**Steering servo for 1/18 scale RC cars**

**Who it is for**
- Owners of small midget and sprint cars, as fitted equipment and as a spare. We sell it online under our own brand, one to a small bag.
- It competes at the cheap end. Cost matters more than anything except fitting first time and not coming back.
- 30,000 a year.

**What it must do**
- Turn the steering 60° each way from centre and hold it there, following standard 1 to 2 ms pulses at 50 Hz.
- At 6 V: 0.147 N m at stall, 0.049 N m running, and 0.10 s per 60° without load.
- Take a 15 N side load on the output at stall.
- No more than 3° of free play at the output with the drive held.

**What it must fit**
- Chassis opening 23.5 x 12.5 mm, with two 2 mm screws and washers 28.4 mm apart.
- Output on the opening's long centreline, 5.6 mm from its middle, towards the lead end.
- Our horns: 20-tooth spline, 4.3 mm over the teeth, 3.9 mm at the roots, 3 mm long, held by a 2 mm tapping screw. Horns are sold separately.
- Receiver: 4.8 to 6 V, three 0.64 mm square pins at 2.54 mm pitch, supply in the middle, 100 mm from the servo.

**Limits**
- 36 mm long overall; 21 mm below the mounting face and 12 mm above it.
- 12 g with its lead.

**Where it lives**
- Dusty dirt tracks, -10 to 50 °C, vibration of 0.04 g²/Hz.
- The car's own servo saver takes crash loads.
- It must survive a 1 m drop, in the post or off a bench, and a careless pull on the lead.
- It must arrive centred and ready to fit.

# The design

**What the brief asks of the drive**

60° in 0.10 s is 100 rpm. On a 10 mm horn the stall torque is 0.147 / 0.010 = 15 N, which matches the stated side load. The opening is 12.5 mm wide, so after clearance and two walls a gear wheel can be about 10 mm across. That width governs the gear train.

Heights below are from the servo's base. Positions along the case are from its middle, positive towards the lead.

**1. Stand the motor beside the position sensor, with the gears above**

A brushed motor 10 x 8 x 12 mm stands upright next to a 9.2 mm potentiometer. With three 1 mm walls they need 8 + 9.2 + 3 = 20.2 mm of length. A motor lying along the case needs 12 + 9.2 + 3 = 24.2 mm, which misses the opening, and it would also need a right-angle gear.

**2. Four spur stages on two axles**

The motor runs at 26,000 rpm, so the ratio must be near 260. The stages are 8:49, 9:39, 10:30 and 7:23, which multiply to 261.6.

- Three equal stages would save a gear, but each would need 6.4:1. A 45-tooth last wheel in the same diameter has a module of 0.21 instead of 0.4, which nearly doubles the tooth stress at the same face width.
- Modules rise with load: 0.2, 0.25, 0.3 and 0.4. The last three stages share one centre distance, 6.02 mm. Gears A and C therefore share a fixed pin, while gear B runs free on the sensor's shaft, under the output gear.
- Torque: 0.86 mN m at the motor × 261.6 × 0.9⁴ = 0.1476 N m, taking 90 % for each mesh.

**3. Plastic gears**

The four gears hold about 0.54 cm³. In brass they weigh 4.6 g against 0.8 g in plastic, which takes the servo from 10 g to about 14 g, over the limit.

The last mesh carries 0.147 / 0.0046 = 32 N at stall on a 3.5 mm face. The output gear is PA6-GF30. Gears B and C are PA66-GF50: at stall I estimate 84 MPa at the roots of gear C's wheel, and conditioned PA6-GF30 breaks at 100 to 110 MPa at room temperature, against about 160 MPa for PA66-GF50. It costs more, and its strength hot and damp has to be tested.

Gear A sees about 1 N at its wheel and 4 N at its pinion, and is acetal. I estimate 32 MPa at its pinion's roots. Damp PA6 yields near 45 MPa at room temperature and lower at 50 °C; acetal takes up little water and yields near 65 MPa at room temperature and 45 MPa at 50 °C. The glass in gear B's wheel can wear this pinion, so its wear has to be tested. The motor pinion is brass.

**4. Make the output gear and the sensor shaft one spindle**

A loose key between output and sensor would add play that the control loop cannot see. The output gear is pressed 3.6 mm deep on the sensor's 1.2 mm D-shaft, with 0.015 mm of interference, so the wiper reads the spline itself.

- The spindle runs in two plain bearings: a 5 mm journal in the top cover, 2.7 mm long, and the shaft in the deck about 9 mm lower.
- Side load and tooth force together put at most about 46 N on the upper bearing, or 46 / (5 × 2.7) = 3.4 MPa. At 100 rpm a ball bearing earns nothing.
- The cover's bearing ring reaches 0.9 mm down into a groove in the wheel, which gives bearing length without height.

**5. Stop the output before the sensor runs out**

A lug on the output gear meets stops in the top cover at 95° each way. This leaves 35° beyond the commanded travel and protects the 220° sensor. Lug and stop overlap by 0.5 mm in height.

**6. Split the case in three, across the axles**

A clamshell split along the height would cut every bearing in two. Here a middle case carries the deck, with bores for all three axes in one piece. The motor and sensor enter from below and the gears from above.

- The deck is 1.1 mm thick. The 1 mm gear pin stands in a blind bore 2.65 mm deep and ends in a blind hole in the top cover, so it cannot escape. The last mesh alone bends it to about 500 MPa (34 N, 1.85 mm from the upper end of an 8.45 mm span), so it is hardened steel.
- Crush ribs grip the motor's flats. Clips hold the sensor and four ribs stop it turning. The clip noses end 0.3 mm under gear B, so their 0.6 mm height belongs in the purchase order.
- Stepped lips align the seams and slow dust.
- Four 1.2 x 19 mm screws run from the base through the middle case and bite 4.6 mm into the top cover.

**7. Ears that tolerate the chassis**

The ears are 1.3 mm thick between 1.5 mm ribs. Their 3.8 mm holes leave 0.9 mm round a 2 mm screw, though a 5 mm washer can shift only 0.2 mm towards the case. The holes are open to the tips through 2.7 mm mouths.

**8. Board and lead**

The 20.4 x 9.6 mm FR4 board is soldered straight to two motor tabs and three sensor legs, so the only wires inside the case are the lead's. Its motor bridge is rated 1.8 A, against about 1 A on reversing. Ledges 0.2 mm below the board catch it in a drop.

The three 1.1 mm wires leave through a notch 0.88 mm high, which squeezes them so that a pull does not go straight to the solder.

**How each piece is made**

- **Three case parts, PA6-GF30:** injection moulded. 30,000 a year pays for tools. The main pulled faces get 0.5° of draft, and the top cover parts under its ears.
- **Four gears:** injection moulded in three-plate tools. On gears A, B and C the gate sits in a well, so its scar touches nothing. On the output gear it sits in the coring's floor, across from the lug.
- **Accuracy:** bearing bores are held to ±0.01 mm and axes to 0.02 mm, with ground core pins corrected after first shots. This needs a precision gear moulder.
- **Board:** etched, placed and reflowed.
- **Bought:** motor, brass pinion, potentiometer, gear pin, screws, wires, plug housing and crimp contacts.

**Order of assembly**

1. Press the gear pin into the deck and clip in the sensor from below.
2. Press the pinion on the motor and push the motor in from below.
3. Fit gears A, B and C, greased.
4. Stand the case on a bladed anvil that enters the slot in the sensor's shaft. It centres the wiper and takes the press force. Press on the output gear.
5. Fit the top cover.
6. Solder on the board, then the lead. The board goes on this late because the anvil needs the open base.
7. Lay the lead in its notch, fit the bottom cover and drive the screws.
8. Latch the contacts into the plug, sweep the servo on a tester and leave it centred.

The screws open the case for inspection, but the soldered board makes this a servo to replace, not repair.

**Check against the brief**

| Target | Verdict |
|---|---|
| 0.147 N m stall, 0.049 N m running | Stall not shown: 0.1476 N m by calculation has under 1 % in hand, on a guessed 90 % for each mesh, which has to be measured; running met, at a third of that |
| 0.10 s per 60° | Missed: 26,000 / 261.6 = 99 rpm by calculation, with nothing in hand for gear drag; drag to be tested |
| 60° each way | Met; stops at 95° |
| Following pulses, holding, 4.8 to 6 V | To be tested with the controller's firmware |
| 15 N side load | Bearing pressure 3.4 MPa; wear, and the gear's press fit in bending, to be tested |
| Play under 3° | About 2° estimated; to be tested |
| Opening 23.5 x 12.5 mm | Met by the case: 23.2 x 12.2 mm at the widest; missed with the lead: 1.1 mm wires in a 0.3 mm gap, and tilting still leaves √(23.1² + 4.8²) = 23.6 mm to pass |
| Length, below, above | Met: 32.4 of 36, 18.3 of 21 and 10.7 of 12 mm |
| 12 g | Met: 10 g estimated |
| Output 5.6 mm from the middle | Met: drawn at 5.6 mm on the long centreline, towards the lead |
| Screws, spline, plug | Met: 3.8 mm holes 28.4 mm apart; 20 teeth, 4.3 and 3.9 mm, 3 mm long, with a 1.6 mm screw hole; contacts for 0.64 mm pins at 2.54 mm, red in the middle |
| Lead reach 100 mm | Met: about 130 mm |
| -10 to 50 °C | Missed at stall: the output gear has no margin at 50 °C; the rest to be tested |
| Drop, vibration, pull on lead | To be tested |
| Dust | To be tested |
| Arrives centred | Left centred at the final test; after the post, to be tested |
| Cheap | Not costed; parts, tools and precision moulding have to be priced before release |

**What must change**

- At stall I estimate 87 MPa at the last wheel's tooth roots. Conditioned PA6-GF30 breaks at 100 to 110 MPa at room temperature, so a long stall on a hot day can strip teeth. Running takes a third of that. The output gear needs a stronger nylon, which must also take the press fit on the sensor's shaft without cracking. At the tightest, 0.025 mm on 1.2 mm stretches the bore by 2.1 %, and the PA66-GF50 of gears B and C breaks at 2 to 3 %, so the grade has to be found by trial. It costs more, and its strength hot and damp has to be tested.
- The motor needs a faster winding at the same stall torque, or more if the meshes give under 90 %, chosen once gear drag and mesh efficiency are measured. It draws more current, for which the 1.8 A bridge has room.
- The lead must leave through the base, where 21 − 18.3 = 2.7 mm is free for it. Its grip against a pull has to be worked out anew.

**Weak spots still open**
- Neither the shaft nor the seams are sealed. Fine dust can reach the journal, and water can reach the board. If the dust test shows wear, the top cover needs a seal round the shaft. Please tell me whether the cars run on wet tracks; if so, the board needs a coating.
- The low play depends on moulding accuracy that a general moulder will not hold. A precision moulder has to agree to the ±0.01 mm bores first.

The model that follows still has the present output gear material, motor and lead exit. Please order no tools or motors from it yet: all three changes have to be in before it is released.

design.py (build123d, millimetres) builds the pieces and their assembly, and ends with product, the parts list, where each made piece names the folder of its shop programs. Its other words: bodies: what moves as one, the first standing still; joins: how the copies of a body hold; joints: a tree, each at 0 in the pose drawn; stops: copies that meet at the end of a range; couples: gears, screws, belts and cables; cables: drawn only; order: each copy with the way it comes from, and how far; show: about six seconds of the product at work; part_of: the larger machine; yearly: how many are made in a year; spec: the ratings, loads, sizes and flows of such a product; drives: what moves each axis; tools: tool points with their payload; tolerances: datums, sizes and fits that matter, by piece.

FILE: design.py
"""Micro steering servo for 1/18 scale cars: 6 V, 0.147 N m, 0.10 s per 60 degrees.

The servo's own frame has x along the case (the lead end at +x), y across it and z from the base up the output shaft.
"""
from collections import namedtuple
from math import acos, cos, pi, radians, sin, tan

from build123d import *


# Case
LENGTH, WIDTH, CORNER_R = 23, 12, 0.6
LOWER_SEAM, UPPER_SEAM, ROOF = 4.8, 15.2, 21.5
DRAFT = 0.5
FLARE = (UPPER_SEAM - LOWER_SEAM) * tan(radians(DRAFT))  # each side of the middle case widens so much towards the base
SEAM_BREAK, EDGE_R = 0.15, 0.2
WALL, GEAR_WALL, FLOOR, ROOF_WALL, BOSS_WALL = 1.0, 0.8, 0.8, 0.9, 0.7
LIP_WALL, LIP_H, LIP_PLAY, SPIGOT_PLAY = 0.5, 0.6, 0.05, 0.02  # stepped lips of both seams, play a side
LEAD_IN, SMALL_LEAD_IN, INSIDE_R = 0.3, 0.15, 0.25
DECK_UNDER, DECK_TOP = 14.6, 15.7
CRUSH_RIB_D, CRUSH_RIB_L, CRUSH = 0.3, 1.1, 0.06  # ribs that flatten to take up a fit

# Ears: two open holes beside the 23.5 x 12.5 chassis opening of the 9 g class
EAR_SPAN, EAR_UNDER, EAR_T, EAR_TAPER, EAR_TIP_R = 32.4, 18.3, 1.3, 0.15, 0.3
EAR_HOLE_PITCH, EAR_HOLE_D, EAR_MOUTH = 28.4, 3.8, 2.7
RIB_W, RIB_TIP, RIB_BLEND_R, TAPER_BLEND_R = 1.5, 20, 5, 20

# Roof
BOSS_D, BOSS_TOP, LOBE_D, LOBE_TOP = 11.5, 25.4, 6, 25.15
SHAFT_RING_D, SHAFT_RING_TOP, PIP_D = 6.7, 25.7, 2.2
LABEL_X, LABEL_L, LABEL_W, LABEL_R, RECESS_DEPTH = -7.2, 6.4, 9, 0.7, 0.2
DIMPLE_X, DIMPLE_D, DIMPLE_DEPTH = -6, 1, 0.35

# Gear train, 261.6:1
# Contact ratios 1.29, 1.38, 1.42 and 1.17; with every bearing's play taken up 1.10, 1.16, 1.25 and 1.07.
# At stall the notched roots carry, pinion and wheel: 18 and 27 MPa, 32 and 49, 63 and 84, 73 and 87; a third of that running.
Stage = namedtuple("Stage", "module pinion wheel shift pinion_addendum wheel_addendum")  # in modules: pinions are shifted out, wheels in
STAGES = [Stage(0.2, 8, 49, 0.45, 1.37, 0.6), Stage(0.25, 9, 39, 0.5, 1.42, 0.65), Stage(0.3, 10, 30, 0.25, 1.3, 0.75), Stage(0.4, 7, 23, 0.3, 1.27, 0.55)]
PRESSURE_ANGLE = radians(20)
THINNING, FLANK_DEPTH = 0.03, 0.85  # in modules: backlash a tooth; the involute's depth under the pitch circle
CENTRE_PLAY = 0.02
CENTRES = [s.module * (s.pinion + s.wheel) / 2 + CENTRE_PLAY for s in STAGES]
OUTPUT_X = 5.6
PIN_X = OUTPUT_X - CENTRES[-1]
MOTOR_X = PIN_X - CENTRES[0]
GAP, END_PLAY = 0.2, 0.05  # between faces that pass each other; between faces that may rub
PIN_FLOAT, SHAFT_FLOAT = 0.1, 0.15  # over gears A and C on the pin; over gear B on the sensor's shaft
RUN_PLAY, SEAT_PLAY = 0.04, 0.02
JOURNAL_PLAY, GEAR_C_PLAY = 0.06, 0.03  # the last mesh's bearings set the output's lost motion, about 2 degrees
PIN_PRESS, PINION_PRESS, KEY_PRESS = 0.012, 0.01, 0.015
FACE_A, FACE_B, FACE_C, FACE_OUT = 0.8, 1.4, 1.7, 3.5
DECK_RELIEF, DECK_RELIEF_MOUTH, PIN_BOSS_H = 0.3, 6, 0.15
# Overlapping wheels keep their gap when the lower one floats up
GEAR_A_Z = DECK_TOP - DECK_RELIEF + PIN_BOSS_H
GEAR_B_Z = GEAR_A_Z + FACE_A + PIN_FLOAT + GAP
GEAR_C_Z = GEAR_B_Z + FACE_B + SHAFT_FLOAT + GAP
OUTPUT_Z = GEAR_C_Z + FACE_C + PIN_FLOAT + GAP
GEAR_C_TOP = OUTPUT_Z + FACE_OUT
WEB, WEB_D, HUB_D = 1.0, 7, 4.2
GATE_X, GATE_WELL_D, GATE_WELL_DEPTH = -2.7, 1.2, 0.3  # across from a tooth of each pinion
PINION_Z, PINION_L, FINE_LEAD_IN = 15.4, 1.5, 0.1
PIN_D, PIN_L, PIN_Z, PIN_HEADROOM, PIN_BOSS_D, PIN_BOSS_Z = 1, 12, 12.9, 0.1, 2.7, 12.1
POST_D, POST_FLAT = 3.2, 0.35

JOURNAL_D, SPLINE_Z, SPLINE_L = 5, 26, 3
SPLINE_D, SPLINE_ROOT_D = 4.3, 3.9
SPLINE_TEETH = 20
HORN_HOLE_D = 1.6
HORN_HOLE_DEPTH = 4.2
TRAVEL, COMMANDED = 95, 60  # each way from the centre
LUG_ANGLE, STOP_ANGLE, STOP_GAP = 30, 20, 0.15
LUG_H = BOSS_TOP - BOSS_WALL - STOP_GAP - GEAR_C_TOP
WHEEL_ROOM_D, BOSS_ROOM_D, LOBE_ROOM_D = 10.35, 10.1, 4.3
BEARING_RING_D, GROOVE_DEPTH, THRUST_PLAY = 6.5, 1, 0.1  # the cover's bearing reaches down into the wheel
CORING_D, CORING_HUB_D, CORING_DEPTH = 6, 3.4, 1
KEY_RAMP = 0.6

# Case screws
SCREW_D, SCREW_L, SCREW_PITCH, HEAD_D, HEAD_H = 1.2, 19, 0.4, 1.8, 0.7
THREAD_L, CROSS_L, CROSS_W, CROSS_DEPTH = 5.5, 1.2, 0.3, 0.5
SCREW_X, SCREW_Y = 10.2, 4.7
SCREWS = [(sx * SCREW_X, sy * SCREW_Y) for sx in (-1, 1) for sy in (-1, 1)]
SCREW_CLEAR_D, SCREW_PILOT_D, PILOT_DEPTH, COUNTERBORE_D, COUNTERBORE_DEPTH, COLUMN_R = 1.4, 0.95, 5.4, 1.95, 0.8, 1.4

# Motor: flat-sided can of the 1012 size
MOTOR_D, MOTOR_FLATS, MOTOR_L, MOTOR_CAP_L, MOTOR_SHAFT_D = 10, 8, 12, 1.5, 0.8
MOTOR_BUSH_D, MOTOR_BUSH_H, MOTOR_TAIL_D, MOTOR_TAIL_H = 4, 0.6, 3, 0.9
CAN_WALL, CAN_R, AIR_GAP_D, ARMATURE_D, ARMATURE_L, ARMATURE_Z, SLOT_W, COMMUTATOR_D = 0.4, 0.3, 6.4, 6, 6, -8, 0.8, 2
TAB_Y, TAB_W, TAB_T = 3.3, 1, 0.2
MOTOR_SEAT_L, MOTOR_PLAY, MOTOR_RIB_PITCH = 3, 0.1, 4

# Potentiometer: 9 mm servo type
POT_FLATS, POT_H, POT_WALL, POT_ROTOR_D, POT_ROOM_D, POT_FLOAT = 9.2, 4, 1, 6.5, 6.8, 0.02
POT_SHAFT_D, POT_SHAFT_FLAT, POT_FLAT_L, POT_SHAFT_TOP = 1.2, 0.9, 2.2, 24
POT_HEAD_D, POT_HEAD_H, POT_SLOT = 2.4, 0.6, 0.4
POT_SEAT_D, POT_SEAT_Z = 4, 13.6
POT_RIB_PITCH, POT_RIB_W, POT_RIB_L, POT_RIB_RAMP, POT_GRIP = 3.2, 0.5, 2.6, 1.2, 0.02
CLIP_Y, CLIP_W, CLIP_T, CLIP_BARB, CLIP_NOSE, CLIP_ROOT, CLIP_SLIT = 3.9, 2, 0.45, 0.35, 0.6, 0.4, 0.3
CLIP_GRIP = DECK_TOP - POT_SEAT_Z + END_PLAY
LEG_X, LEG_PITCH, LEG_W, LEG_T, LEG_SHELF_H = -0.9, 2.5, 0.6, 0.25, 1
POT_Z = POT_SEAT_Z - POT_H

# Control board
BOARD_L, BOARD_W, BOARD_T, BOARD_CORNER = 20.4, 9.6, 0.6, 2.4
BOARD_Z = DECK_UNDER - MOTOR_L - BOARD_T
TAIL_HOLE_D, TAB_HOLE_D, LEG_HOLE_D, LEAD_OUT = 3.2, 1.2, 0.85, 0.45
LEAD_PAD_X, LEAD_PAD_PITCH = 8.8, 1.5
LEDGE_X, LEDGE_W, LEDGE_REACH = (-4.2, 3), 0.8, 1.1

# Lead and plug: standard three-way servo plug, 2.54 pitch, for 0.64 square pins
WIRE_D = 1.1
NOTCH_W, NOTCH_H, NOTCH_FLARE = 3 * WIRE_D + 0.1, 0.8 * WIRE_D, 0.15  # squeezes the ribbon
PLUG_L, PLUG_W, PLUG_T, PLUG_PITCH, PLUG_PIN = 14.5, 7.9, 2.6, 2.54, 0.64
PLUG_KEY_X, PLUG_KEY, PLUG_GRIP_L, PLUG_GRIP_H = 5, 0.6, 0.4, 1.2
WAY_W, WAY_T, PLUG_NOSE, PIN_WAY = 1.9, 1.7, 0.8, 1
LATCH_ROOT, LATCH_TIP, WINDOW_END, LATCH_W, LATCH_BARB = 6, 8.6, 11.2, 1.3, 0.35
CONTACT_X, CONTACT_BOX, CONTACT_T, CRIMP_L, CRIMP_PITCH = 2, 1.6, 0.2, 1.6, 2.4
PLUG_AT, PLUG_YAW, PLUG_LEAN = (-35.25, -8.2), 8.5, 12


def level(z):
    return Plane.XY.offset(z)


def facing_down(z):
    return Plane((0, 0, z), x_dir=(1, 0, 0), z_dir=(0, 0, -1))


def polar(r, angle):
    return r * cos(angle), r * sin(angle)


def room(length, width, column_r, plane):
    """The inside of a case part: a rectangle less the four screw columns."""
    with BuildSketch(plane) as outline:
        Rectangle(length, width)
        with Locations(*SCREWS):
            Circle(column_r, mode=Mode.SUBTRACT)
    return outline.sketch


def sector(inner_r, outer_r, start, angle, plane):
    with BuildSketch(plane) as outline:
        with BuildLine():
            outer = CenterArc((0, 0), outer_r, start, angle)
            inner = CenterArc((0, 0), inner_r, start, angle)
            Line(inner @ 0, outer @ 0)
            Line(inner @ 1, outer @ 1)
        make_face()
    return outline.sketch


def bore(d, mouth, end, lead_in):
    """A round hole on the z axis from its chamfered mouth to its end."""
    way = 1 if end > mouth else -1
    with BuildPart() as hole:
        with BuildSketch(Plane.XZ):
            with BuildLine():
                Polyline((0, mouth), (d / 2 + lead_in, mouth), (d / 2, mouth + way * lead_in), (d / 2, end), (0, end), close=True)
            make_face()
        revolve(axis=Axis.Z)
    return hole.part


def pocket(outline, depth, draft=DRAFT):
    """A drafted pocket whose floor meets its walls in a radius."""
    with BuildPart() as hollow:
        extrude(outline, depth, taper=draft)
        fillet(hollow.edges().group_by(Axis.Z)[-1], INSIDE_R)
    return hollow.part


def disc(d, x, z):
    with BuildSketch(Plane((x, 0, z))) as outline:
        Circle(d / 2)
    return outline.sketch


def ring(outer_d, inner_d, plane):
    with BuildSketch(plane) as outline:
        Circle(outer_d / 2)
        Circle(inner_d / 2, mode=Mode.SUBTRACT)
    return outline.sketch


def notch_outline(x):
    """The lead's notch, in the bottom cover's coordinates."""
    with BuildSketch(Plane.YZ.offset(x)) as outline:
        Polygon((NOTCH_W / 2, NOTCH_H), (-NOTCH_W / 2, NOTCH_H), (-NOTCH_W / 2 - NOTCH_FLARE, -LIP_H), (NOTCH_W / 2 + NOTCH_FLARE, -LIP_H), align=None)
    return outline.sketch


def gear_outline(module, teeth, shift, addendum, gap_at):
    """Involute spur teeth whose flanks run into full round roots; one gap faces the angle gap_at."""
    pitch_r = module * teeth / 2
    base_r, tip_r = pitch_r * cos(PRESSURE_ANGLE), pitch_r + module * addendum
    start_r, end_r = max(base_r, pitch_r - FLANK_DEPTH * module), tip_r + 0.05 * module

    def roll(r):
        return acos(min(base_r / r, 1))

    def half_gap(r):
        tooth = (pi / 2 + 2 * shift * tan(PRESSURE_ANGLE) - THINNING) / teeth
        return pi / teeth - tooth - (tan(PRESSURE_ANGLE) - PRESSURE_ANGLE) + (tan(roll(r)) - roll(r))

    lean = roll(start_r) - half_gap(start_r)
    root_r = base_r * (1 / cos(lean) + tan(lean) - tan(roll(start_r)))
    radii = [start_r + (end_r - start_r) * (k / 5) ** 1.5 for k in range(6)]
    with BuildSketch() as gap:
        with BuildLine():
            for side in (1, -1):
                flank = Spline(*[polar(r, side * half_gap(r)) for r in radii])
                Line(flank @ 1, (tip_r + module, 0))
            ThreePointArc(polar(start_r, half_gap(start_r)), (root_r, 0), polar(start_r, -half_gap(start_r)))
        make_face()
    with BuildSketch() as outline:
        Circle(tip_r)
        with PolarLocations(0, teeth, gap_at):
            add(gap.sketch, mode=Mode.SUBTRACT)
    return outline.sketch


def wheel_outline(stage, mate_at):
    return gear_outline(stage.module, stage.wheel, -stage.shift, stage.wheel_addendum, mate_at)


def wheel_tip_r(stage):
    return stage.module * (stage.wheel / 2 + stage.wheel_addendum)


def pinion_outline(stage, mate_at):
    return gear_outline(stage.module, stage.pinion, stage.shift, stage.pinion_addendum, mate_at + 180 / stage.pinion)


def motor_outline(d, flats, plane):
    with BuildSketch(plane) as outline:
        Circle(d / 2)
        Rectangle(flats, 2 * d, mode=Mode.INTERSECT)
    return outline.sketch


def make_top_cover():
    ceiling, boss_ceiling = ROOF - ROOF_WALL, BOSS_TOP - BOSS_WALL
    thrust_z, pin_seat_z = GEAR_C_TOP - GROOVE_DEPTH + THRUST_PLAY, GEAR_C_TOP + PIN_FLOAT
    tip, end = EAR_SPAN / 2, LENGTH / 2
    with BuildPart() as cover:
        # roof and ears, above the parting line
        with BuildSketch(level(EAR_UNDER)) as plan:
            side = [(tip, WIDTH / 2 - EAR_TAPER), (end, WIDTH / 2), (-end, WIDTH / 2), (-tip, WIDTH / 2 - EAR_TAPER)]
            Polygon(*side, *[(-x, -y) for x, y in side], align=None)
            fillet(plan.vertices().filter_by(lambda v: abs(v.X) < end + 1), TAPER_BLEND_R)
            fillet(plan.vertices().filter_by(lambda v: abs(v.X) > tip - 1), EAR_TIP_R)
        extrude(amount=ROOF - EAR_UNDER, taper=DRAFT)
        with BuildSketch(Plane.XZ) as front:
            Polygon((-tip, EAR_UNDER), (tip, EAR_UNDER), (tip, RIB_TIP), (end, ROOF), (-end, ROOF), (-tip, RIB_TIP), align=None)
            fillet(front.vertices().group_by(Axis.Y)[-1], RIB_BLEND_R)
        extrude(amount=WIDTH, both=True, mode=Mode.INTERSECT)
        upper = cover.edges().filter_by(lambda e: min(v.Z for v in e.vertices()) > EAR_UNDER + EAR_T)
        fillet(upper.filter_by(lambda e: abs(e.center().Y) > 1 or abs(e.center().X) > tip - 1), EDGE_R)
        # the ears lie between two sloping ribs
        with BuildSketch(facing_down(ROOF)):
            with Locations((-tip, 0), (tip, 0)):
                Rectangle(EAR_SPAN - LENGTH, WIDTH - 2 * RIB_W)
        extrude(amount=ROOF - EAR_UNDER - EAR_T, taper=DRAFT, mode=Mode.SUBTRACT)
        with BuildSketch(level(EAR_UNDER)):
            with GridLocations(EAR_HOLE_PITCH, 0, 2, 1):
                Circle(EAR_HOLE_D / 2)
            with GridLocations(EAR_SPAN, 0, 2, 1):
                Rectangle(EAR_SPAN - EAR_HOLE_PITCH, EAR_MOUTH)
        extrude(amount=EAR_T, mode=Mode.SUBTRACT)
        # skirt
        with BuildSketch(facing_down(EAR_UNDER)):
            RectangleRounded(LENGTH, WIDTH, CORNER_R)
        extrude(amount=EAR_UNDER - UPPER_SEAM, taper=DRAFT)
        # lobe with a pip over the gear pin, boss with a ring round the output; they rise from the ceiling, since the roof falls away at its ends
        for x, d, top in ((PIN_X, LOBE_D, LOBE_TOP), (PIN_X, PIP_D, BOSS_TOP), (OUTPUT_X, BOSS_D, BOSS_TOP), (OUTPUT_X, SHAFT_RING_D, SHAFT_RING_TOP)):
            with BuildSketch(Plane.XZ) as profile:
                foot_r, top_r = (d / 2 - (z - ROOF) * tan(radians(DRAFT)) for z in (ceiling, top))
                Polygon((x, ceiling), (x + foot_r, ceiling), (x + top_r, top), (x, top), align=None)
                fillet(profile.vertices().group_by(Axis.Y)[-1].sort_by(Axis.X)[-1], EDGE_R)
            revolve(axis=Axis((x, 0, 0), (0, 0, 1)))
        # label recess with its dimple
        with BuildSketch(level(ROOF)):
            with Locations((LABEL_X, 0)):
                RectangleRounded(LABEL_L, LABEL_W, LABEL_R)
        extrude(amount=-RECESS_DEPTH, mode=Mode.SUBTRACT)
        with Locations((DIMPLE_X, 0, 0)):
            add(bore(DIMPLE_D - 2 * SMALL_LEAD_IN, ROOF - RECESS_DEPTH, ROOF - RECESS_DEPTH - DIMPLE_DEPTH, SMALL_LEAD_IN), mode=Mode.SUBTRACT)
        # gear room; the end wall is hollowed for gear B
        with BuildSketch(level(UPPER_SEAM), mode=Mode.PRIVATE) as gear_room:
            add(room(LENGTH - 2 * GEAR_WALL, WIDTH - 2 * GEAR_WALL, COLUMN_R, Plane.XY))
            with Locations((OUTPUT_X, 0)):
                Circle(WHEEL_ROOM_D / 2)
        add(pocket(gear_room.sketch, ceiling - UPPER_SEAM), mode=Mode.SUBTRACT)
        for x, d, top in ((OUTPUT_X, BOSS_ROOM_D, boss_ceiling), (PIN_X, LOBE_ROOM_D, pin_seat_z)):
            add(pocket(disc(d, x, ceiling - INSIDE_R), top - ceiling + INSIDE_R), mode=Mode.SUBTRACT)
        # bearing ring, pin seat and the two stops hang from the boss's ceiling
        for x, d, z in ((OUTPUT_X, BEARING_RING_D, thrust_z), (PIN_X, PIP_D, pin_seat_z)):
            extrude(disc(d, x, z), boss_ceiling - z)
        stop_z = GEAR_C_TOP + STOP_GAP
        for start in (TRAVEL + LUG_ANGLE / 2, -TRAVEL - LUG_ANGLE / 2 - STOP_ANGLE):
            extrude(sector(JOURNAL_D / 2, (BOSS_ROOM_D + GEAR_WALL) / 2, start, STOP_ANGLE, Plane((OUTPUT_X, 0, stop_z))), boss_ceiling - stop_z, dir=(0, 0, 1))
        with Locations((OUTPUT_X, 0, 0)):
            add(bore(JOURNAL_D + JOURNAL_PLAY, thrust_z, SHAFT_RING_TOP, SMALL_LEAD_IN), mode=Mode.SUBTRACT)
        with Locations((PIN_X, 0, 0)):
            add(bore(PIN_D + SEAT_PLAY / 2, pin_seat_z, PIN_Z + PIN_L + PIN_HEADROOM, FINE_LEAD_IN), mode=Mode.SUBTRACT)
        with Locations(*SCREWS):
            add(bore(SCREW_PILOT_D, UPPER_SEAM, UPPER_SEAM + PILOT_DEPTH, SMALL_LEAD_IN), mode=Mode.SUBTRACT)
    return cover.part


def make_middle_case():
    depth, seat_z = DECK_UNDER - LOWER_SEAM, DECK_UNDER - MOTOR_SEAT_L
    pocket_play = MOTOR_PLAY + 2 * (seat_z - LOWER_SEAM) * tan(radians(DRAFT))
    partition_x = MOTOR_X + MOTOR_FLATS / 2 + WALL
    with BuildPart() as case:
        with BuildSketch(level(LOWER_SEAM)):
            RectangleRounded(LENGTH + 2 * FLARE, WIDTH + 2 * FLARE, CORNER_R + FLARE)
        extrude(amount=UPPER_SEAM - LOWER_SEAM, taper=DRAFT)
        chamfer(case.edges().group_by(Axis.Z)[-1], SEAM_BREAK / 2)
        # the raised deck is the spigot for the top cover
        extrude(room(LENGTH - 2 * (GEAR_WALL + SPIGOT_PLAY), WIDTH - 2 * (GEAR_WALL + SPIGOT_PLAY), COLUMN_R + 2 * LIP_PLAY, level(UPPER_SEAM)), DECK_TOP - UPPER_SEAM)
        chamfer(case.edges().group_by(Axis.Z)[-1], SMALL_LEAD_IN)
        # gear B rests on a post, which backs the sensor's shaft against the tooth forces and is open towards gear A
        extrude(disc(POST_D, OUTPUT_X, DECK_TOP), GEAR_B_Z - DECK_TOP)
        # gear A runs in a relief of the deck and rests on a boss
        with BuildSketch(level(DECK_TOP - DECK_RELIEF)):
            with Locations((PIN_X, 0)):
                Circle(wheel_tip_r(STAGES[0]) + GAP)
                Rectangle(DECK_RELIEF_MOUTH, WIDTH)
                Rectangle(OUTPUT_X - POST_FLAT - PIN_X, POST_D + 2 * GAP, align=(Align.MIN, Align.CENTER))
        extrude(amount=GEAR_B_Z - DECK_TOP + DECK_RELIEF, mode=Mode.SUBTRACT)
        extrude(disc(PIN_BOSS_D, PIN_X, DECK_TOP - DECK_RELIEF), PIN_BOSS_H)
        # motor pocket, with a straight seat under the deck whose four crush ribs grip the can's flats
        extrude(motor_outline(MOTOR_D + pocket_play, MOTOR_FLATS + pocket_play, Plane((MOTOR_X, 0, LOWER_SEAM))), seat_z - LOWER_SEAM, taper=DRAFT, mode=Mode.SUBTRACT)
        add(pocket(motor_outline(MOTOR_D + MOTOR_PLAY, MOTOR_FLATS + MOTOR_PLAY, Plane((MOTOR_X, 0, seat_z))), MOTOR_SEAT_L, 0), mode=Mode.SUBTRACT)
        with BuildSketch(Plane((MOTOR_X, 0, DECK_UNDER))):
            with GridLocations(MOTOR_FLATS + CRUSH_RIB_D - 2 * CRUSH, MOTOR_RIB_PITCH, 2, 2):
                Circle(CRUSH_RIB_D / 2)
        extrude(amount=-CRUSH_RIB_L)
        # sensor room, and the window in the partition that the sensor's legs pass
        with BuildSketch(level(LOWER_SEAM), mode=Mode.PRIVATE) as sensor_room:
            add(room(LENGTH + 2 * (FLARE - WALL), WIDTH + 2 * (FLARE - WALL), COLUMN_R, Plane.XY))
            split(bisect_by=Plane.YZ.offset(partition_x))
        add(pocket(sensor_room.sketch, depth), mode=Mode.SUBTRACT)
        with BuildSketch(level(LOWER_SEAM)):
            with Locations((partition_x - WALL, 0)):
                Rectangle(3 * WALL, 2 * (LEG_PITCH + WALL))
        extrude(amount=PIN_BOSS_Z - LOWER_SEAM, taper=DRAFT, mode=Mode.SUBTRACT)
        # bosses under the deck: the pin's, and the output's lower bearing, on which the sensor seats
        for x, d, z in ((PIN_X, PIN_BOSS_D, PIN_BOSS_Z), (OUTPUT_X, POT_SEAT_D, POT_SEAT_Z)):
            extrude(disc(d, x, z), DECK_UNDER - z)
        # four ramped ribs grip the sensor's flats beside its clips, so that it cannot turn
        grip_y, wall_y, ramp_z = POT_FLATS / 2 - POT_GRIP, (WIDTH - WALL) / 2, DECK_UNDER - POT_RIB_L
        with BuildSketch(*[Plane.YZ.offset(OUTPUT_X + side * POT_RIB_PITCH / 2) for side in (1, -1)]):
            Polygon((grip_y, DECK_UNDER), (grip_y, ramp_z), (wall_y, ramp_z - POT_RIB_RAMP), (wall_y, DECK_UNDER), align=None)
            mirror(about=Plane.YZ)
        extrude(amount=POT_RIB_W / 2, both=True)
        # rebate for the bottom cover's lip
        extrude(room(LENGTH + 2 * (FLARE - LIP_WALL), WIDTH + 2 * (FLARE - LIP_WALL), COLUMN_R, level(LOWER_SEAM)), LIP_H + GAP, mode=Mode.SUBTRACT)
        # seats of the three axes, windows for the sensor's clips, screw holes
        with Locations((MOTOR_X, 0, 0)):
            add(bore(MOTOR_BUSH_D + SEAT_PLAY, DECK_UNDER, DECK_TOP, SMALL_LEAD_IN), mode=Mode.SUBTRACT)
        with Locations((PIN_X, 0, 0)):
            add(bore(PIN_D - PIN_PRESS, GEAR_A_Z, PIN_Z, SMALL_LEAD_IN), mode=Mode.SUBTRACT)
        with Locations((OUTPUT_X, 0, 0)):
            add(bore(POT_SHAFT_D + RUN_PLAY, POT_SEAT_Z, GEAR_B_Z, LEAD_IN), mode=Mode.SUBTRACT)
        window = CLIP_T + CLIP_BARB + 2 * END_PLAY
        with BuildSketch(level(DECK_UNDER)):
            with Locations(*[(OUTPUT_X, side * (CLIP_Y - END_PLAY + window / 2)) for side in (1, -1)]):
                Rectangle(CLIP_W + GAP, window)
        extrude(amount=DECK_TOP - DECK_UNDER, mode=Mode.SUBTRACT)
        with BuildSketch(level(LOWER_SEAM)):
            with Locations(*SCREWS):
                Circle((SCREW_CLEAR_D + FLARE) / 2)
        extrude(amount=UPPER_SEAM - LOWER_SEAM, taper=DRAFT, mode=Mode.SUBTRACT)
    return case.part


def make_bottom_cover():
    """z runs from the seam to the base."""
    length, width, inside = LENGTH + 2 * FLARE, WIDTH + 2 * FLARE, LOWER_SEAM - FLOOR
    with BuildPart() as cover:
        with BuildSketch():
            RectangleRounded(length, width, CORNER_R + FLARE)
        extrude(amount=LOWER_SEAM, taper=DRAFT)
        fillet(cover.edges().group_by(Axis.Z)[-1], EDGE_R)
        chamfer(cover.edges().group_by(Axis.Z)[0], SEAM_BREAK)
        # lip and board room
        extrude(room(length - 2 * (LIP_WALL + LIP_PLAY), width - 2 * (LIP_WALL + LIP_PLAY), COLUMN_R + 2 * LIP_PLAY, Plane.XY), -LIP_H)
        chamfer(cover.edges().group_by(Axis.Z)[0], SMALL_LEAD_IN)
        add(pocket(room(length - 2 * WALL, width - 2 * WALL, COLUMN_R, level(-LIP_H)), LIP_H + inside), mode=Mode.SUBTRACT)
        motor_room = motor_outline(MOTOR_D + 1.5 * MOTOR_PLAY, MOTOR_FLATS + MOTOR_PLAY, Plane((MOTOR_X, 0, 0)))
        extrude(motor_room, LOWER_SEAM - BOARD_Z - BOARD_T / 2, taper=DRAFT, mode=Mode.SUBTRACT)
        # ledges catch the board's edges in a knock
        with BuildSketch(level(inside)):
            with Locations(*[(x, side * (width - LEDGE_REACH - WALL) / 2) for x in LEDGE_X for side in (1, -1)]):
                Rectangle(LEDGE_W, LEDGE_REACH + WALL / 2)
        extrude(amount=FLOOR + GAP - BOARD_Z)
        # the notch grips the lead against the middle case
        extrude(notch_outline(length / 2 - 2 * WALL), 3 * WALL, dir=(1, 0, 0), mode=Mode.SUBTRACT)
        # counterbored screw holes
        for d, depth in ((COUNTERBORE_D, COUNTERBORE_DEPTH), (SCREW_CLEAR_D, LOWER_SEAM)):
            with BuildSketch(level(LOWER_SEAM)):
                with Locations(*SCREWS):
                    Circle(d / 2)
            extrude(amount=-depth, mode=Mode.SUBTRACT)
    return cover.part


def compound_gear(wheel, face, pinion, height, bore_d):
    """A wheel with its pinion on top, running free on an axle."""
    with BuildPart() as gear:
        extrude(wheel, face)
        extrude(pinion, height)
        # a thick wheel is dished to its web
        if face > WEB + INSIDE_R:
            with BuildSketch(Plane.XZ) as dish:
                with Locations((HUB_D / 2, WEB)):
                    Rectangle((WEB_D - HUB_D) / 2, face - WEB, align=Align.MIN)
                fillet(dish.vertices().group_by(Axis.Y)[0], INSIDE_R)
            revolve(axis=Axis.Z, mode=Mode.SUBTRACT)
        add(bore(bore_d, 0, height, SMALL_LEAD_IN), mode=Mode.SUBTRACT)
        # a well keeps the gate's scar off what lies below; across from it, the weld line runs up the middle of a tooth
        extrude(disc(GATE_WELL_D, GATE_X, 0), GATE_WELL_DEPTH, mode=Mode.SUBTRACT)
    return gear.part


def make_gear_a():
    return compound_gear(wheel_outline(STAGES[0], 180), FACE_A, pinion_outline(STAGES[1], 0), GEAR_C_Z - GEAR_A_Z, PIN_D + RUN_PLAY)


def make_gear_b():
    return compound_gear(wheel_outline(STAGES[1], 180), FACE_B, pinion_outline(STAGES[2], 180), OUTPUT_Z - GEAR_B_Z - SHAFT_FLOAT, POT_SHAFT_D + RUN_PLAY)


def make_gear_c():
    return compound_gear(wheel_outline(STAGES[2], 0), FACE_C, pinion_outline(STAGES[3], 0), GEAR_C_TOP - GEAR_C_Z, PIN_D + GEAR_C_PLAY)


def make_output_gear():
    stage, collar = STAGES[-1], SPLINE_Z - OUTPUT_Z
    with BuildPart() as gear:
        extrude(wheel_outline(stage, 180), FACE_OUT)
        # the stop lug stands on teeth that the pinion never reaches
        extrude(sector(BEARING_RING_D / 2, wheel_tip_r(stage), -LUG_ANGLE / 2, LUG_ANGLE, Plane.XY), FACE_OUT + LUG_H, dir=(0, 0, 1))
        # the journal runs on down into a groove, whose floor is the thrust face
        extrude(ring(BEARING_RING_D + GAP, JOURNAL_D, level(FACE_OUT - GROOVE_DEPTH)), GROOVE_DEPTH + LUG_H, mode=Mode.SUBTRACT)
        with BuildSketch(level(FACE_OUT)):
            Circle(JOURNAL_D / 2)
        extrude(amount=collar - FACE_OUT)
        chamfer(gear.edges().group_by(Axis.Z)[-1], SMALL_LEAD_IN)
        with BuildSketch(level(collar)):
            step = 2 * pi / SPLINE_TEETH
            tooth = ((SPLINE_ROOT_D, -0.4), (SPLINE_D, -0.12), (SPLINE_D, 0.12), (SPLINE_ROOT_D, 0.4))
            Polygon(*[polar(d / 2, (k + share) * step) for k in range(SPLINE_TEETH) for d, share in tooth], align=None)
        extrude(amount=SPLINE_L)
        with BuildSketch(Plane.XZ):
            top = collar + SPLINE_L
            Polygon((SPLINE_D / 2 - LEAD_IN, top), (SPLINE_D / 2 + LEAD_IN, top - 2 * LEAD_IN), (SPLINE_D / 2 + LEAD_IN, top), align=None)
        revolve(axis=Axis.Z, mode=Mode.SUBTRACT)
        add(bore(HORN_HOLE_D, top, top - HORN_HOLE_DEPTH, FINE_LEAD_IN), mode=Mode.SUBTRACT)
        add(pocket(ring(CORING_D, CORING_HUB_D, Plane.XY), CORING_DEPTH, 0), mode=Mode.SUBTRACT)
        # The bore grips the sensor's shaft over its whole depth and seats on its tip: gear and shaft are one spindle,
        # borne in the cover and in the deck. Its round mouth takes the bending, and a ramp leads to the flat
        depth, flat_x = POT_SHAFT_TOP - OUTPUT_Z, POT_SHAFT_FLAT - (POT_SHAFT_D + KEY_PRESS) / 2
        ramp_z = depth - POT_FLAT_L + FINE_LEAD_IN
        add(bore(POT_SHAFT_D - KEY_PRESS, 0, depth, SMALL_LEAD_IN), mode=Mode.SUBTRACT)
        with BuildSketch(Plane.XZ):
            Polygon((POT_SHAFT_D / 2, ramp_z), (POT_SHAFT_D / 2, depth), (flat_x, depth), (flat_x, ramp_z + KEY_RAMP), align=None)
        extrude(amount=POT_SHAFT_D / 2, both=True)
    return gear.part


def make_control_board():
    with BuildPart() as board:
        with BuildSketch() as outline:
            Rectangle(BOARD_L, BOARD_W)
            chamfer(outline.vertices(), BOARD_CORNER)
            with Locations((MOTOR_X, 0)):
                Circle(TAIL_HOLE_D / 2, mode=Mode.SUBTRACT)
            with Locations((MOTOR_X, TAB_Y), (MOTOR_X, -TAB_Y)):
                Circle(TAB_HOLE_D / 2, mode=Mode.SUBTRACT)
            with Locations(*[(LEG_X, k * LEG_PITCH) for k in (-1, 0, 1)]):
                Circle(LEG_HOLE_D / 2, mode=Mode.SUBTRACT)
        extrude(amount=BOARD_T)
    return board.part


# Bought parts. The motor's origin is the middle of its front face, the potentiometer's the middle of its back.
def make_motor_can():
    can_l = MOTOR_L - MOTOR_CAP_L
    with BuildPart() as can:
        extrude(motor_outline(MOTOR_D, MOTOR_FLATS, Plane.XY), -can_l)
        fillet(can.edges().group_by(Axis.Z)[-1], CAN_R)
        extrude(disc(MOTOR_BUSH_D, 0, 0), MOTOR_BUSH_H)
        chamfer(can.edges().group_by(Axis.Z)[-1], SMALL_LEAD_IN)
        extrude(disc(AIR_GAP_D, 0, -can_l), can_l - CAN_WALL, mode=Mode.SUBTRACT)
        Hole((MOTOR_SHAFT_D + SEAT_PLAY) / 2)
    return can.part


def make_motor_end_cap():
    with BuildPart() as cap:
        extrude(motor_outline(MOTOR_D, MOTOR_FLATS, level(-MOTOR_L)), MOTOR_CAP_L)
        extrude(disc(MOTOR_TAIL_D, 0, -MOTOR_L), -MOTOR_TAIL_H)
        chamfer(cap.edges().group_by(Axis.Z)[0], LEAD_IN)
        extrude(disc(MOTOR_SHAFT_D + SEAT_PLAY, 0, -MOTOR_L), MOTOR_CAP_L, mode=Mode.SUBTRACT)
        # the brushes' two solder tabs
        with BuildSketch(level(-MOTOR_L)):
            with GridLocations(0, 2 * TAB_Y, 1, 2):
                Rectangle(TAB_W, TAB_T)
        extrude(amount=-BOARD_T - LEAD_OUT)
    return cap.part


def make_motor_armature():
    with BuildPart() as armature:
        extrude(disc(MOTOR_SHAFT_D, 0, END_PLAY - MOTOR_L), MOTOR_L - END_PLAY + PINION_Z + PINION_L - DECK_UNDER)
        chamfer(armature.edges().group_by(Axis.Z)[-1], FINE_LEAD_IN)
        # three wound poles
        with BuildSketch(level(ARMATURE_Z)):
            Circle(ARMATURE_D / 2)
            with PolarLocations(ARMATURE_D / 2, 3):
                Rectangle(ARMATURE_D / 2, SLOT_W, mode=Mode.SUBTRACT)
        extrude(amount=ARMATURE_L)
        # commutator and thrust collar
        extrude(disc(COMMUTATOR_D, 0, MOTOR_CAP_L - MOTOR_L + END_PLAY), MOTOR_L - MOTOR_CAP_L - CAN_WALL - 2 * END_PLAY)
    return armature.part


def make_motor_pinion():
    with BuildPart() as pinion:
        extrude(pinion_outline(STAGES[0], 0), PINION_L)
        add(bore(MOTOR_SHAFT_D - PINION_PRESS, 0, PINION_L, FINE_LEAD_IN), mode=Mode.SUBTRACT)
    return pinion.part


def make_potentiometer_body():
    hook = POT_H + CLIP_GRIP
    with BuildPart() as body:
        with BuildSketch():
            RegularPolygon(POT_FLATS / 2, 8, major_radius=False, rotation=22.5)
        extrude(amount=POT_H)
        chamfer(body.edges().group_by(Axis.Z)[-1], SMALL_LEAD_IN)
        # shelf with the three legs
        with BuildSketch():
            with Locations((LEG_X - OUTPUT_X - LEG_W, 0)):
                Rectangle(OUTPUT_X - LEG_X, 2 * (LEG_PITCH + LEG_W), align=(Align.MIN, Align.CENTER))
        extrude(amount=LEG_SHELF_H)
        with BuildSketch():
            with Locations(*[(LEG_X - OUTPUT_X, k * LEG_PITCH) for k in (-1, 0, 1)]):
                Rectangle(LEG_T, LEG_W)
        extrude(amount=BOARD_Z - LEAD_OUT - POT_Z)
        # two clips that hook over the deck; their noses stay clear of gear B
        with BuildSketch(level(CLIP_ROOT)):
            with GridLocations(0, POT_FLATS, 1, 2):
                Rectangle(CLIP_W + 2 * CLIP_SLIT, POT_FLATS - 2 * (CLIP_Y - CLIP_SLIT))
        extrude(amount=POT_H, mode=Mode.SUBTRACT)
        with BuildSketch(Plane.YZ):
            Polygon((CLIP_Y, 0), (CLIP_Y + CLIP_T, 0), (CLIP_Y + CLIP_T, hook + CLIP_NOSE), (CLIP_Y, hook + CLIP_NOSE),
                    (CLIP_Y - CLIP_BARB, hook + SMALL_LEAD_IN), (CLIP_Y - CLIP_BARB, hook), (CLIP_Y, hook), align=None)
            mirror(about=Plane.YZ)
        extrude(amount=CLIP_W / 2, both=True)
        # room for the wiper's rotor
        extrude(disc(POT_ROOM_D, 0, POT_WALL), POT_H - 2 * POT_WALL, mode=Mode.SUBTRACT)
        Hole((POT_SHAFT_D + RUN_PLAY) / 2)
    return body.part


def make_potentiometer_shaft():
    with BuildPart() as shaft:
        extrude(disc(POT_SHAFT_D, 0, -END_PLAY), POT_SHAFT_TOP - POT_Z + END_PLAY)
        with BuildSketch(level(POT_SHAFT_TOP - POT_Z)):
            with Locations((POT_SHAFT_FLAT - POT_SHAFT_D / 2, 0)):
                Rectangle(POT_SHAFT_D, POT_SHAFT_D, align=(Align.MIN, Align.CENTER))
        extrude(amount=-POT_FLAT_L, mode=Mode.SUBTRACT)
        chamfer(shaft.edges().group_by(Axis.Z)[-1], SMALL_LEAD_IN)
        extrude(disc(POT_ROTOR_D, 0, POT_WALL + POT_FLOAT), POT_H - 2 * (POT_WALL + POT_FLOAT))
        # the head's slot lies parallel to the flat
        extrude(disc(POT_HEAD_D, 0, -END_PLAY), -POT_HEAD_H)
        with BuildSketch(level(-END_PLAY - POT_HEAD_H)):
            Rectangle(POT_SLOT, 2 * POT_HEAD_D)
        extrude(amount=POT_HEAD_H / 2, mode=Mode.SUBTRACT)
    return shaft.part


def make_gear_pin():
    with BuildPart() as pin:
        Cylinder(PIN_D / 2, PIN_L, align=(Align.CENTER, Align.CENTER, Align.MIN))
        chamfer(pin.edges().filter_by(GeomType.CIRCLE), PIN_D / 10)
    return pin.part


def make_case_screw():
    with BuildPart() as screw:
        Cylinder(HEAD_D / 2, HEAD_H, align=(Align.CENTER, Align.CENTER, Align.MIN))
        fillet(screw.edges().group_by(Axis.Z)[-1], LEAD_IN)
        Cylinder(SCREW_D / 2, SCREW_L, align=(Align.CENTER, Align.CENTER, Align.MAX))
        chamfer(screw.edges().group_by(Axis.Z)[0], LEAD_IN)
        # cross recess
        with BuildSketch(level(HEAD_H)):
            Rectangle(CROSS_L, CROSS_W)
            Rectangle(CROSS_W, CROSS_L)
        extrude(amount=-CROSS_DEPTH, mode=Mode.SUBTRACT)
    return screw.part


def make_plug_housing():
    """x runs from the wire end to the nose; the latch windows face +z."""
    ways = [k * PLUG_PITCH for k in (-1, 0, 1)]
    with BuildPart() as plug:
        Box(PLUG_L, PLUG_W, PLUG_T, align=(Align.MIN, Align.CENTER, Align.CENTER))
        chamfer(plug.edges().group_by(Axis.X)[-1], EDGE_R)
        # two bevelled edges key the plug in the receiver's socket
        with BuildSketch(Plane.YZ.offset(PLUG_KEY_X)):
            with Locations((-PLUG_W / 2, -PLUG_T / 2), (PLUG_W / 2, -PLUG_T / 2)):
                RegularPolygon(PLUG_KEY, 4)
        extrude(amount=PLUG_L, mode=Mode.SUBTRACT)
        # finger ridge
        with Locations((0, 0, -PLUG_T / 2)):
            Box(PLUG_GRIP_L, PLUG_W, PLUG_GRIP_H, align=(Align.MIN, Align.CENTER, Align.MAX))
        for size, depth in (((WAY_W, WAY_T), PLUG_L - PLUG_NOSE), ((PIN_WAY, PIN_WAY), PLUG_L)):
            with BuildSketch(Plane.YZ):
                with Locations(*[(y, 0) for y in ways]):
                    Rectangle(*size)
            extrude(amount=depth, mode=Mode.SUBTRACT)
        # windows, each with a latch tongue
        with BuildSketch(level(WAY_T / 2)):
            with Locations(*[(LATCH_ROOT, y) for y in ways]):
                Rectangle(WINDOW_END - LATCH_ROOT, WAY_W, align=(Align.MIN, Align.CENTER))
                Rectangle(LATCH_TIP - LATCH_ROOT, LATCH_W, align=(Align.MIN, Align.CENTER), mode=Mode.SUBTRACT)
        extrude(amount=PLUG_T, mode=Mode.SUBTRACT)
        with BuildSketch(*[Plane.XZ.offset(y) for y in ways]):
            Polygon((LATCH_TIP - 4 * LATCH_BARB, WAY_T / 2), (LATCH_TIP, WAY_T / 2 - LATCH_BARB), (LATCH_TIP, WAY_T / 2), align=None)
        extrude(amount=LATCH_W / 2, both=True)
    return plug.part


def make_plug_contact():
    box_x, end = LATCH_TIP + END_PLAY, PLUG_L - PLUG_NOSE - END_PLAY
    barrel_d = WIRE_D + 2 * CONTACT_T
    with BuildPart() as contact:
        # socket: a shoulder behind the latch, then the narrower spring box
        for x, length, width in ((box_x, CONTACT_BOX, CONTACT_BOX), (box_x, end - box_x, PLUG_PIN + 2 * CONTACT_T)):
            with Locations((x, 0, 0)):
                Box(length, width, CONTACT_BOX, align=(Align.MIN, Align.CENTER, Align.CENTER))
        with BuildSketch(Plane.YZ.offset(box_x)):
            Rectangle(PLUG_PIN, CONTACT_BOX - 2 * CONTACT_T)
        extrude(amount=end - box_x, mode=Mode.SUBTRACT)
        # spine, and the crimp barrels on insulation and core
        with Locations((CONTACT_X, 0, -CONTACT_BOX / 2)):
            Box(box_x - CONTACT_X, PLUG_PIN + 2 * CONTACT_T, CONTACT_T, align=(Align.MIN, Align.CENTER, Align.MIN))
        for x, d in ((CONTACT_X, barrel_d), (CONTACT_X + CRIMP_PITCH, WIRE_D)):
            with BuildSketch(Plane.YZ.offset(x)):
                with Locations((0, (d - CONTACT_BOX) / 2 + END_PLAY)):
                    Circle(d / 2)
                    Circle(d / 2 - CONTACT_T, mode=Mode.SUBTRACT)
            extrude(amount=CRIMP_L)
    return contact.part


SERVO = Pos(0, 0, WIDTH / 2 + FLARE) * Rot(90, 0, 0)
MOTOR = SERVO * Pos(MOTOR_X, 0, DECK_UNDER)
POT = SERVO * Pos(OUTPUT_X, 0, POT_Z)
PLUG_Z = PLUG_W / 2 * cos(radians(PLUG_LEAN)) + PLUG_T / 2 * sin(radians(PLUG_LEAN))
PLUG = Pos(*PLUG_AT, PLUG_Z) * Rot(0, 0, PLUG_YAW) * Rot(90 + PLUG_LEAN, 0, 0)
UP, DOWN = [0, -1, 0], [0, 1, 0]


def point(frame, x, y, z):
    return [round(v, 3) for v in (frame * Pos(x, y, z)).position]


def heading(frame, x, y, z):
    return [round(v, 3) for v in ((frame * Pos(x, y, z)).position - frame.position).normalized()]


LEAD_WAY = [((13.3, 6, 5.1), (-0.3, 1, -0.2), 0), ((8, 14.3, 3.2), (-0.8, 0.7, -0.15), 0), ((0.6, 18.2, 2.5), (-1, 0.25, -0.05), 0),
            ((-11.5, 18.4, 2.2), (-1, -0.12, 0), 0), ((-21.6, 16.2, 2), (-1, -0.32, 0), 0), ((-33.2, 10.7, 2), (-1, -0.5, 0), 0),
            ((-43.9, 5, 2), (-1, -0.52, 0), 0), ((-54, 0, 2.1), (-1, -0.35, 0.1), 0), ((-60.7, -5.3, 5.9), (0, -1, 0.45), 25),
            ((-56.4, -9.7, 7.1), (1, -0.25, -0.14), 15), ((-49.5, -10.6, 5.4), (1, 0, -0.24), 5), ((-42, -9.6, 3.7), (1, 0.2, -0.06), 0)]
LEAD_BEND_R = 3.4


def wire(k, finish):
    """One wire of the ribbon, from its pad through the notch to its contact: k is 1 for white, 0 for red, -1 for black."""
    notch_x, notch_z = LENGTH / 2 - WALL / 2, LOWER_SEAM - NOTCH_H / 2
    return {"d": WIRE_D, "finish": finish, "through": [
        ["case", point(SERVO, LEAD_PAD_X - WIRE_D / 2, k * LEAD_PAD_PITCH, BOARD_Z + BOARD_T + WIRE_D / 2), heading(SERVO, 1, -0.2 * k, 0.75)],
        ["case", point(SERVO, notch_x, k * WIRE_D, notch_z), heading(SERVO, 1, 0, 0)],
        ["case", point(SERVO, notch_x + LEAD_BEND_R, k * WIRE_D, notch_z - LEAD_BEND_R), heading(SERVO, 0, 0, -1)],
        *[["case", [x + k * WIRE_D * sin(radians(lean)), y, z + k * WIRE_D * cos(radians(lean))], list(way)] for (x, y, z), way, lean in LEAD_WAY],
        ["case", point(PLUG, 0, k * PLUG_PITCH, 0), heading(PLUG, 1, 0, 0)],
        ["case", point(PLUG, CONTACT_X + CRIMP_L, k * PLUG_PITCH, 0), heading(PLUG, 1, 0, 0)]]}

if __name__ == "__main__":
    screw, contact = make_case_screw(), make_plug_contact()
    assembly = Compound(children=[
        SERVO * make_middle_case(),  # Middle case-1
        SERVO * make_top_cover(),  # Top cover-1
        SERVO * facing_down(LOWER_SEAM).location * make_bottom_cover(),  # Bottom cover-1
        SERVO * Pos(PIN_X, 0, PIN_Z) * make_gear_pin(),  # Gear pin-1
        SERVO * Pos(MOTOR_X, 0, PINION_Z) * make_motor_pinion(),  # Motor pinion-1
        SERVO * Pos(PIN_X, 0, GEAR_A_Z) * make_gear_a(),  # Gear A-1
        SERVO * Pos(OUTPUT_X, 0, GEAR_B_Z) * make_gear_b(),  # Gear B-1
        SERVO * Pos(PIN_X, 0, GEAR_C_Z) * make_gear_c(),  # Gear C-1
        SERVO * Pos(OUTPUT_X, 0, OUTPUT_Z) * make_output_gear(),  # Output gear-1
        MOTOR * make_motor_can(),  # Motor can-1
        MOTOR * make_motor_end_cap(),  # Motor end cap-1
        MOTOR * make_motor_armature(),  # Motor armature-1
        POT * make_potentiometer_body(),  # Potentiometer body-1
        POT * make_potentiometer_shaft(),  # Potentiometer shaft-1
        SERVO * Pos(0, 0, BOARD_Z) * make_control_board(),  # Control board-1
        *[SERVO * Pos(x, y, COUNTERBORE_DEPTH) * Rot(180, 0, 0) * screw for x, y in SCREWS],  # Case screw
        PLUG * make_plug_housing(),  # Plug housing-1
        *[PLUG * Pos(0, k * PLUG_PITCH, 0) * contact for k in (-1, 0, 1)],  # Plug contact
    ])

MOTOR_UNIT = f"brushed DC motor 1012, 10 x 8 x 12, shaft {MOTOR_SHAFT_D}, 6 V, 26000 rpm, 0.89 mN m and 0.5 A at stall"
POT_UNIT = f"servo potentiometer 9 mm, 5k linear, 220 deg, steel D shaft {POT_SHAFT_D}"
MOTOR_PARTS = ["Motor can-1", "Motor end cap-1", "Motor armature-1"]
CONTACTS = [f"Plug contact-{n}" for n in (1, 2, 3)]
CASE_FINISH = "#262627 plastic"
BEARING_BAND, PRESS_BAND, AXIS_ZONE = [-0.01, 0.01], [-0.01, 0.005], 0.02
SEAM_POINT = [0, (WIDTH - GEAR_WALL) / 2, UPPER_SEAM]

product = {
    "name": "Micro RC steering servo",
    "yearly": 30000,
    "pieces": {
        "Top cover": {"folder": "top_cover", "material": "PA6-GF30", "finish": CASE_FINISH},
        "Middle case": {"folder": "middle_case", "material": "PA6-GF30", "finish": CASE_FINISH},
        "Bottom cover": {"folder": "bottom_cover", "material": "PA6-GF30", "finish": CASE_FINISH},
        "Gear A": {"folder": "gear_a", "material": "POM", "finish": "white plastic"},
        "Gear B": {"folder": "gear_b", "material": "PA66-GF50", "finish": "white plastic"},
        "Gear C": {"folder": "gear_c", "material": "PA66-GF50", "finish": "white plastic"},
        "Output gear": {"folder": "output_gear", "material": "PA6-GF30", "finish": "#202021 plastic"},
        "Control board": {"folder": "control_board", "material": "FR4", "finish": "green plastic"},
        "Gear pin": {"bought": f"hardened ground needle pin {PIN_D} x {PIN_L}, 60 HRC", "material": "bearing steel 100Cr6", "finish": "steel", "grams": 0.1},
        "Case screw": {"bought": f"micro pan-head screw for plastics PA {SCREW_D} x {SCREW_L}, cross recess", "material": "steel, nickel plated", "finish": "nickel", "grams": 0.15,
                       "threads": [{"male": True, "d": SCREW_D, "pitch": -SCREW_PITCH, "from": [0, 0, THREAD_L - SCREW_L], "to": [0, 0, -SCREW_L]}]},
        "Motor can": {"bought": MOTOR_UNIT, "material": "steel, nickel plated", "finish": "nickel", "grams": 1.9},
        "Motor end cap": {"bought": MOTOR_UNIT, "material": "PA6 with brass tabs", "finish": "black plastic", "grams": 0.16},
        "Motor armature": {"bought": MOTOR_UNIT, "material": "steel", "finish": "steel", "grams": 0.9},
        "Motor pinion": {"bought": f"brass motor pinion, module {STAGES[0].module}, {STAGES[0].pinion} teeth, {PINION_L} long, press fit on a {MOTOR_SHAFT_D} mm shaft",
                         "material": "brass C360", "finish": "brass", "grams": 0.03},
        "Potentiometer body": {"bought": POT_UNIT, "material": "PA6 with brass legs", "finish": "#6fc86a plastic", "grams": 0.4},
        "Potentiometer shaft": {"bought": POT_UNIT, "material": "hardened stainless steel 420", "finish": "steel", "grams": 0.2},
        "Plug housing": {"bought": "servo plug housing, 3-way, 2.54 pitch", "material": "PA6", "finish": "#303031 plastic", "grams": 0.2},
        "Plug contact": {"bought": "crimp socket contact for 0.64 square pins, 3 A", "material": "phosphor bronze", "finish": "gold", "grams": 0.06},
    },
    # Precision moulding: ground core pins, corrected after the first shots, hold the bearings and the axes' spacing
    "tolerances": {
        "Middle case": {"datums": [SEAM_POINT, [OUTPUT_X, 0, DECK_UNDER], [PIN_X, 0, DECK_UNDER]],
                        "features": [{"at": [PIN_X, 0, DECK_UNDER], "d": PIN_D - PIN_PRESS, "size": PRESS_BAND, "position": AXIS_ZONE},
                                     {"at": [OUTPUT_X, 0, DECK_UNDER], "d": POT_SHAFT_D + RUN_PLAY, "size": BEARING_BAND},
                                     {"at": [MOTOR_X, 0, UPPER_SEAM], "d": MOTOR_BUSH_D + SEAT_PLAY, "size": BEARING_BAND, "position": AXIS_ZONE}]},
        "Top cover": {"datums": [SEAM_POINT, [OUTPUT_X, 0, GEAR_C_TOP], [PIN_X, 0, PIN_Z + PIN_L - GAP]],
                      "features": [{"at": [PIN_X, 0, PIN_Z + PIN_L - GAP], "d": PIN_D + SEAT_PLAY / 2, "size": BEARING_BAND, "position": AXIS_ZONE},
                                   {"at": [OUTPUT_X, 0, GEAR_C_TOP], "d": JOURNAL_D + JOURNAL_PLAY, "size": BEARING_BAND}]},
        "Gear A": {"features": [{"at": [0, 0, FACE_A], "d": PIN_D + RUN_PLAY, "size": BEARING_BAND}]},
        "Gear B": {"features": [{"at": [0, 0, FACE_B], "d": POT_SHAFT_D + RUN_PLAY, "size": BEARING_BAND}]},
        "Gear C": {"features": [{"at": [0, 0, FACE_C], "d": PIN_D + GEAR_C_PLAY, "size": BEARING_BAND}]},
        "Output gear": {"datums": [[0, BEARING_RING_D / 2 - GAP, FACE_OUT - GROOVE_DEPTH], [JOURNAL_D / 2, 0, FACE_OUT]],
                        "features": [{"at": [0, 0, CORING_DEPTH], "d": POT_SHAFT_D - KEY_PRESS, "size": PRESS_BAND, "position": AXIS_ZONE},
                                     {"at": [JOURNAL_D / 2, 0, FACE_OUT], "size": BEARING_BAND}]},
    },
    "bodies": {
        "case": ["Middle case-1"],
        "output": ["Output gear-1", "Potentiometer shaft-1"],
        "gear C": ["Gear C-1"],
        "gear B": ["Gear B-1"],
        "gear A": ["Gear A-1"],
        "rotor": ["Motor armature-1", "Motor pinion-1"],
    },
    "joins": [
        ["Gear pin-1", "Middle case-1", "press"],  # a light fit that only locates; the pin is captive between two blind holes
        ["Motor can-1", "Middle case-1", "press"],  # on crush ribs; the flats take the torque
        ["Motor pinion-1", "Motor armature-1", "press"],  # flush with the shaft's end
        ["Output gear-1", "Potentiometer shaft-1", "press"],  # home on the shaft's tip; the flat takes the torque
        ["Potentiometer body-1", "Middle case-1", "snap"],
        ["Motor end cap-1", "Control board-1", "solder"],
        ["Potentiometer body-1", "Control board-1", "solder"],
        *[[copy, "Plug housing-1", "snap"] for copy in CONTACTS],
    ],
    "joints": [
        {"name": "output", "type": "hinge", "on": "case", "moves": "output", "at": point(SERVO, OUTPUT_X, 0, BOSS_TOP - WALL), "axis": UP, "range": [-TRAVEL, TRAVEL]},
        {"name": "gear C", "type": "hinge", "on": "case", "moves": "gear C", "at": point(SERVO, PIN_X, 0, GEAR_C_Z + FACE_C), "axis": UP},
        # gear B rests on the case's post, but its axle is the sensor's shaft, which turns with the output
        {"name": "gear B", "type": "hinge", "on": "case", "moves": "gear B", "at": point(SERVO, OUTPUT_X, 0, GEAR_B_Z + FACE_B), "axis": UP},
        {"name": "gear A", "type": "hinge", "on": "case", "moves": "gear A", "at": point(SERVO, PIN_X, 0, GEAR_A_Z + FACE_A), "axis": UP},
        {"name": "rotor", "type": "hinge", "on": "case", "moves": "rotor", "at": point(SERVO, MOTOR_X, 0, DECK_UNDER), "axis": UP},
    ],
    "stops": [{"joint": "output", "at": end, "between": ["Output gear-1", "Top cover-1"]} for end in (-TRAVEL, TRAVEL)],
    "couples": [
        {"follows": "gear C", "drive": "output", "ratio": -STAGES[3].wheel / STAGES[3].pinion, "between": ["Gear C-1", "Output gear-1"]},
        {"follows": "gear B", "drive": "gear C", "ratio": -STAGES[2].wheel / STAGES[2].pinion, "between": ["Gear B-1", "Gear C-1"]},
        {"follows": "gear A", "drive": "gear B", "ratio": -STAGES[1].wheel / STAGES[1].pinion, "between": ["Gear A-1", "Gear B-1"]},
        {"follows": "rotor", "drive": "gear A", "ratio": -STAGES[0].wheel / STAGES[0].pinion, "between": ["Motor pinion-1", "Gear A-1"]},
    ],
    # Behind lead and bridge the motor gives 0.86 mN m; x 261.6 x 0.9^4 = 0.147 N m at stall, a third of it running; 26000 rpm / 261.6 = 60 degrees in 0.10 s.
    # There is no clutch: the car's servo saver takes crash loads
    "drives": [{"joint": "output", "by": ["Motor can-1", "Motor armature-1"], "rated": 0.049, "peak": 0.147, "speed": 596, "brake": False}],
    # the running torque carries 0.5 kg on a 10 mm horn, which is not supplied; the load stands on the spline
    "tools": [{"on": "Output gear-1", "at": point(SERVO, OUTPUT_X, 0, SPLINE_Z + SPLINE_L / 2), "payload_kg": 0.5}],
    # Rails: 4.8 to 6 V, 0.5 A at stall and 1 A on reversing, from the receiver by the red and black wires to J1; 3.3 V, 5 mA, from the regulator U3.
    # Motor: H-bridge U2 (1.8 A), soldered to the board by its two tabs.
    # Potentiometer: across 3.3 V, its wiper to the converter of controller U1, soldered to the board by its three legs.
    # Command: 1 to 2 ms pulses at 50 Hz by the white wire to U1. There is no brake or stop button: the receiver's failsafe stops it.
    # U1's firmware, which closes the position loop, is loaded through the board's test pads and is left out here
    "cables": [wire(1, "#e6e6e2 plastic"), wire(0, "#c8281e plastic"), wire(-1, "#232323 plastic")],
    # The lead is soldered to the board before the bottom cover goes on, its contacts come crimped, and the teeth are greased as they go in; none has a step
    "order": [
        {"put": ["Middle case-1"]},
        {"put": ["Gear pin-1"], "from": UP, "travel": 6},
        {"put": ["Potentiometer body-1", "Potentiometer shaft-1"], "from": DOWN, "travel": 20},
        {"group": "motor", "steps": [{"put": MOTOR_PARTS}, {"put": ["Motor pinion-1"], "from": UP, "travel": 3}]},
        {"put": ["@motor"], "from": DOWN, "travel": 18},
        {"put": ["Gear A-1"], "from": UP, "travel": 10},
        {"put": ["Gear B-1"], "from": UP, "travel": 10},
        {"put": ["Gear C-1"], "from": UP, "travel": 8},
        # a bladed anvil reaches through the open base into the slot of the sensor's shaft: it clocks the flat and takes the press force
        {"put": ["Output gear-1"], "from": UP, "travel": 6},
        {"put": ["Top cover-1"], "from": UP, "travel": 15},
        {"put": ["Control board-1"], "from": DOWN, "travel": 4},
        {"put": ["Bottom cover-1"], "from": DOWN, "travel": 6},
        {"put": [f"Case screw-{n}" for n in (1, 2, 3, 4)], "from": DOWN, "travel": 20},
        {"group": "plug", "steps": [{"put": ["Plug housing-1"]}, {"put": CONTACTS, "from": heading(PLUG, -1, 0, 0), "travel": 15}]},
        {"put": ["@plug"], "from": [0, 0, 1], "travel": 15},
    ],
    "show": [
        {"move": {"output": COMMANDED}, "seconds": 1.2},
        {"move": {"output": -COMMANDED}, "seconds": 2},
        {"move": {"output": COMMANDED / 3}, "seconds": 1.2},
        {"move": {"output": -COMMANDED / 3}, "seconds": 0.8},
        {"move": {"output": 0}, "seconds": 0.8},
    ],
    "part_of": "1/18 scale RC car",
    "spec": {"grams": 10, "volts": 6, "watts": 3, "use": "vehicle", "celsius": [-10, 50], "drop_mm": 1000, "g2_per_hz": 0.04, "rpm": 26000,
             "loads": [{"joint": "output", "newton_metres": 0.147},
                       {"on": "Output gear-1", "newtons": 15, "way": [1, 0, 0], "at": point(SERVO, OUTPUT_X, 0, SPLINE_Z + SPLINE_L / 2)}]},
}
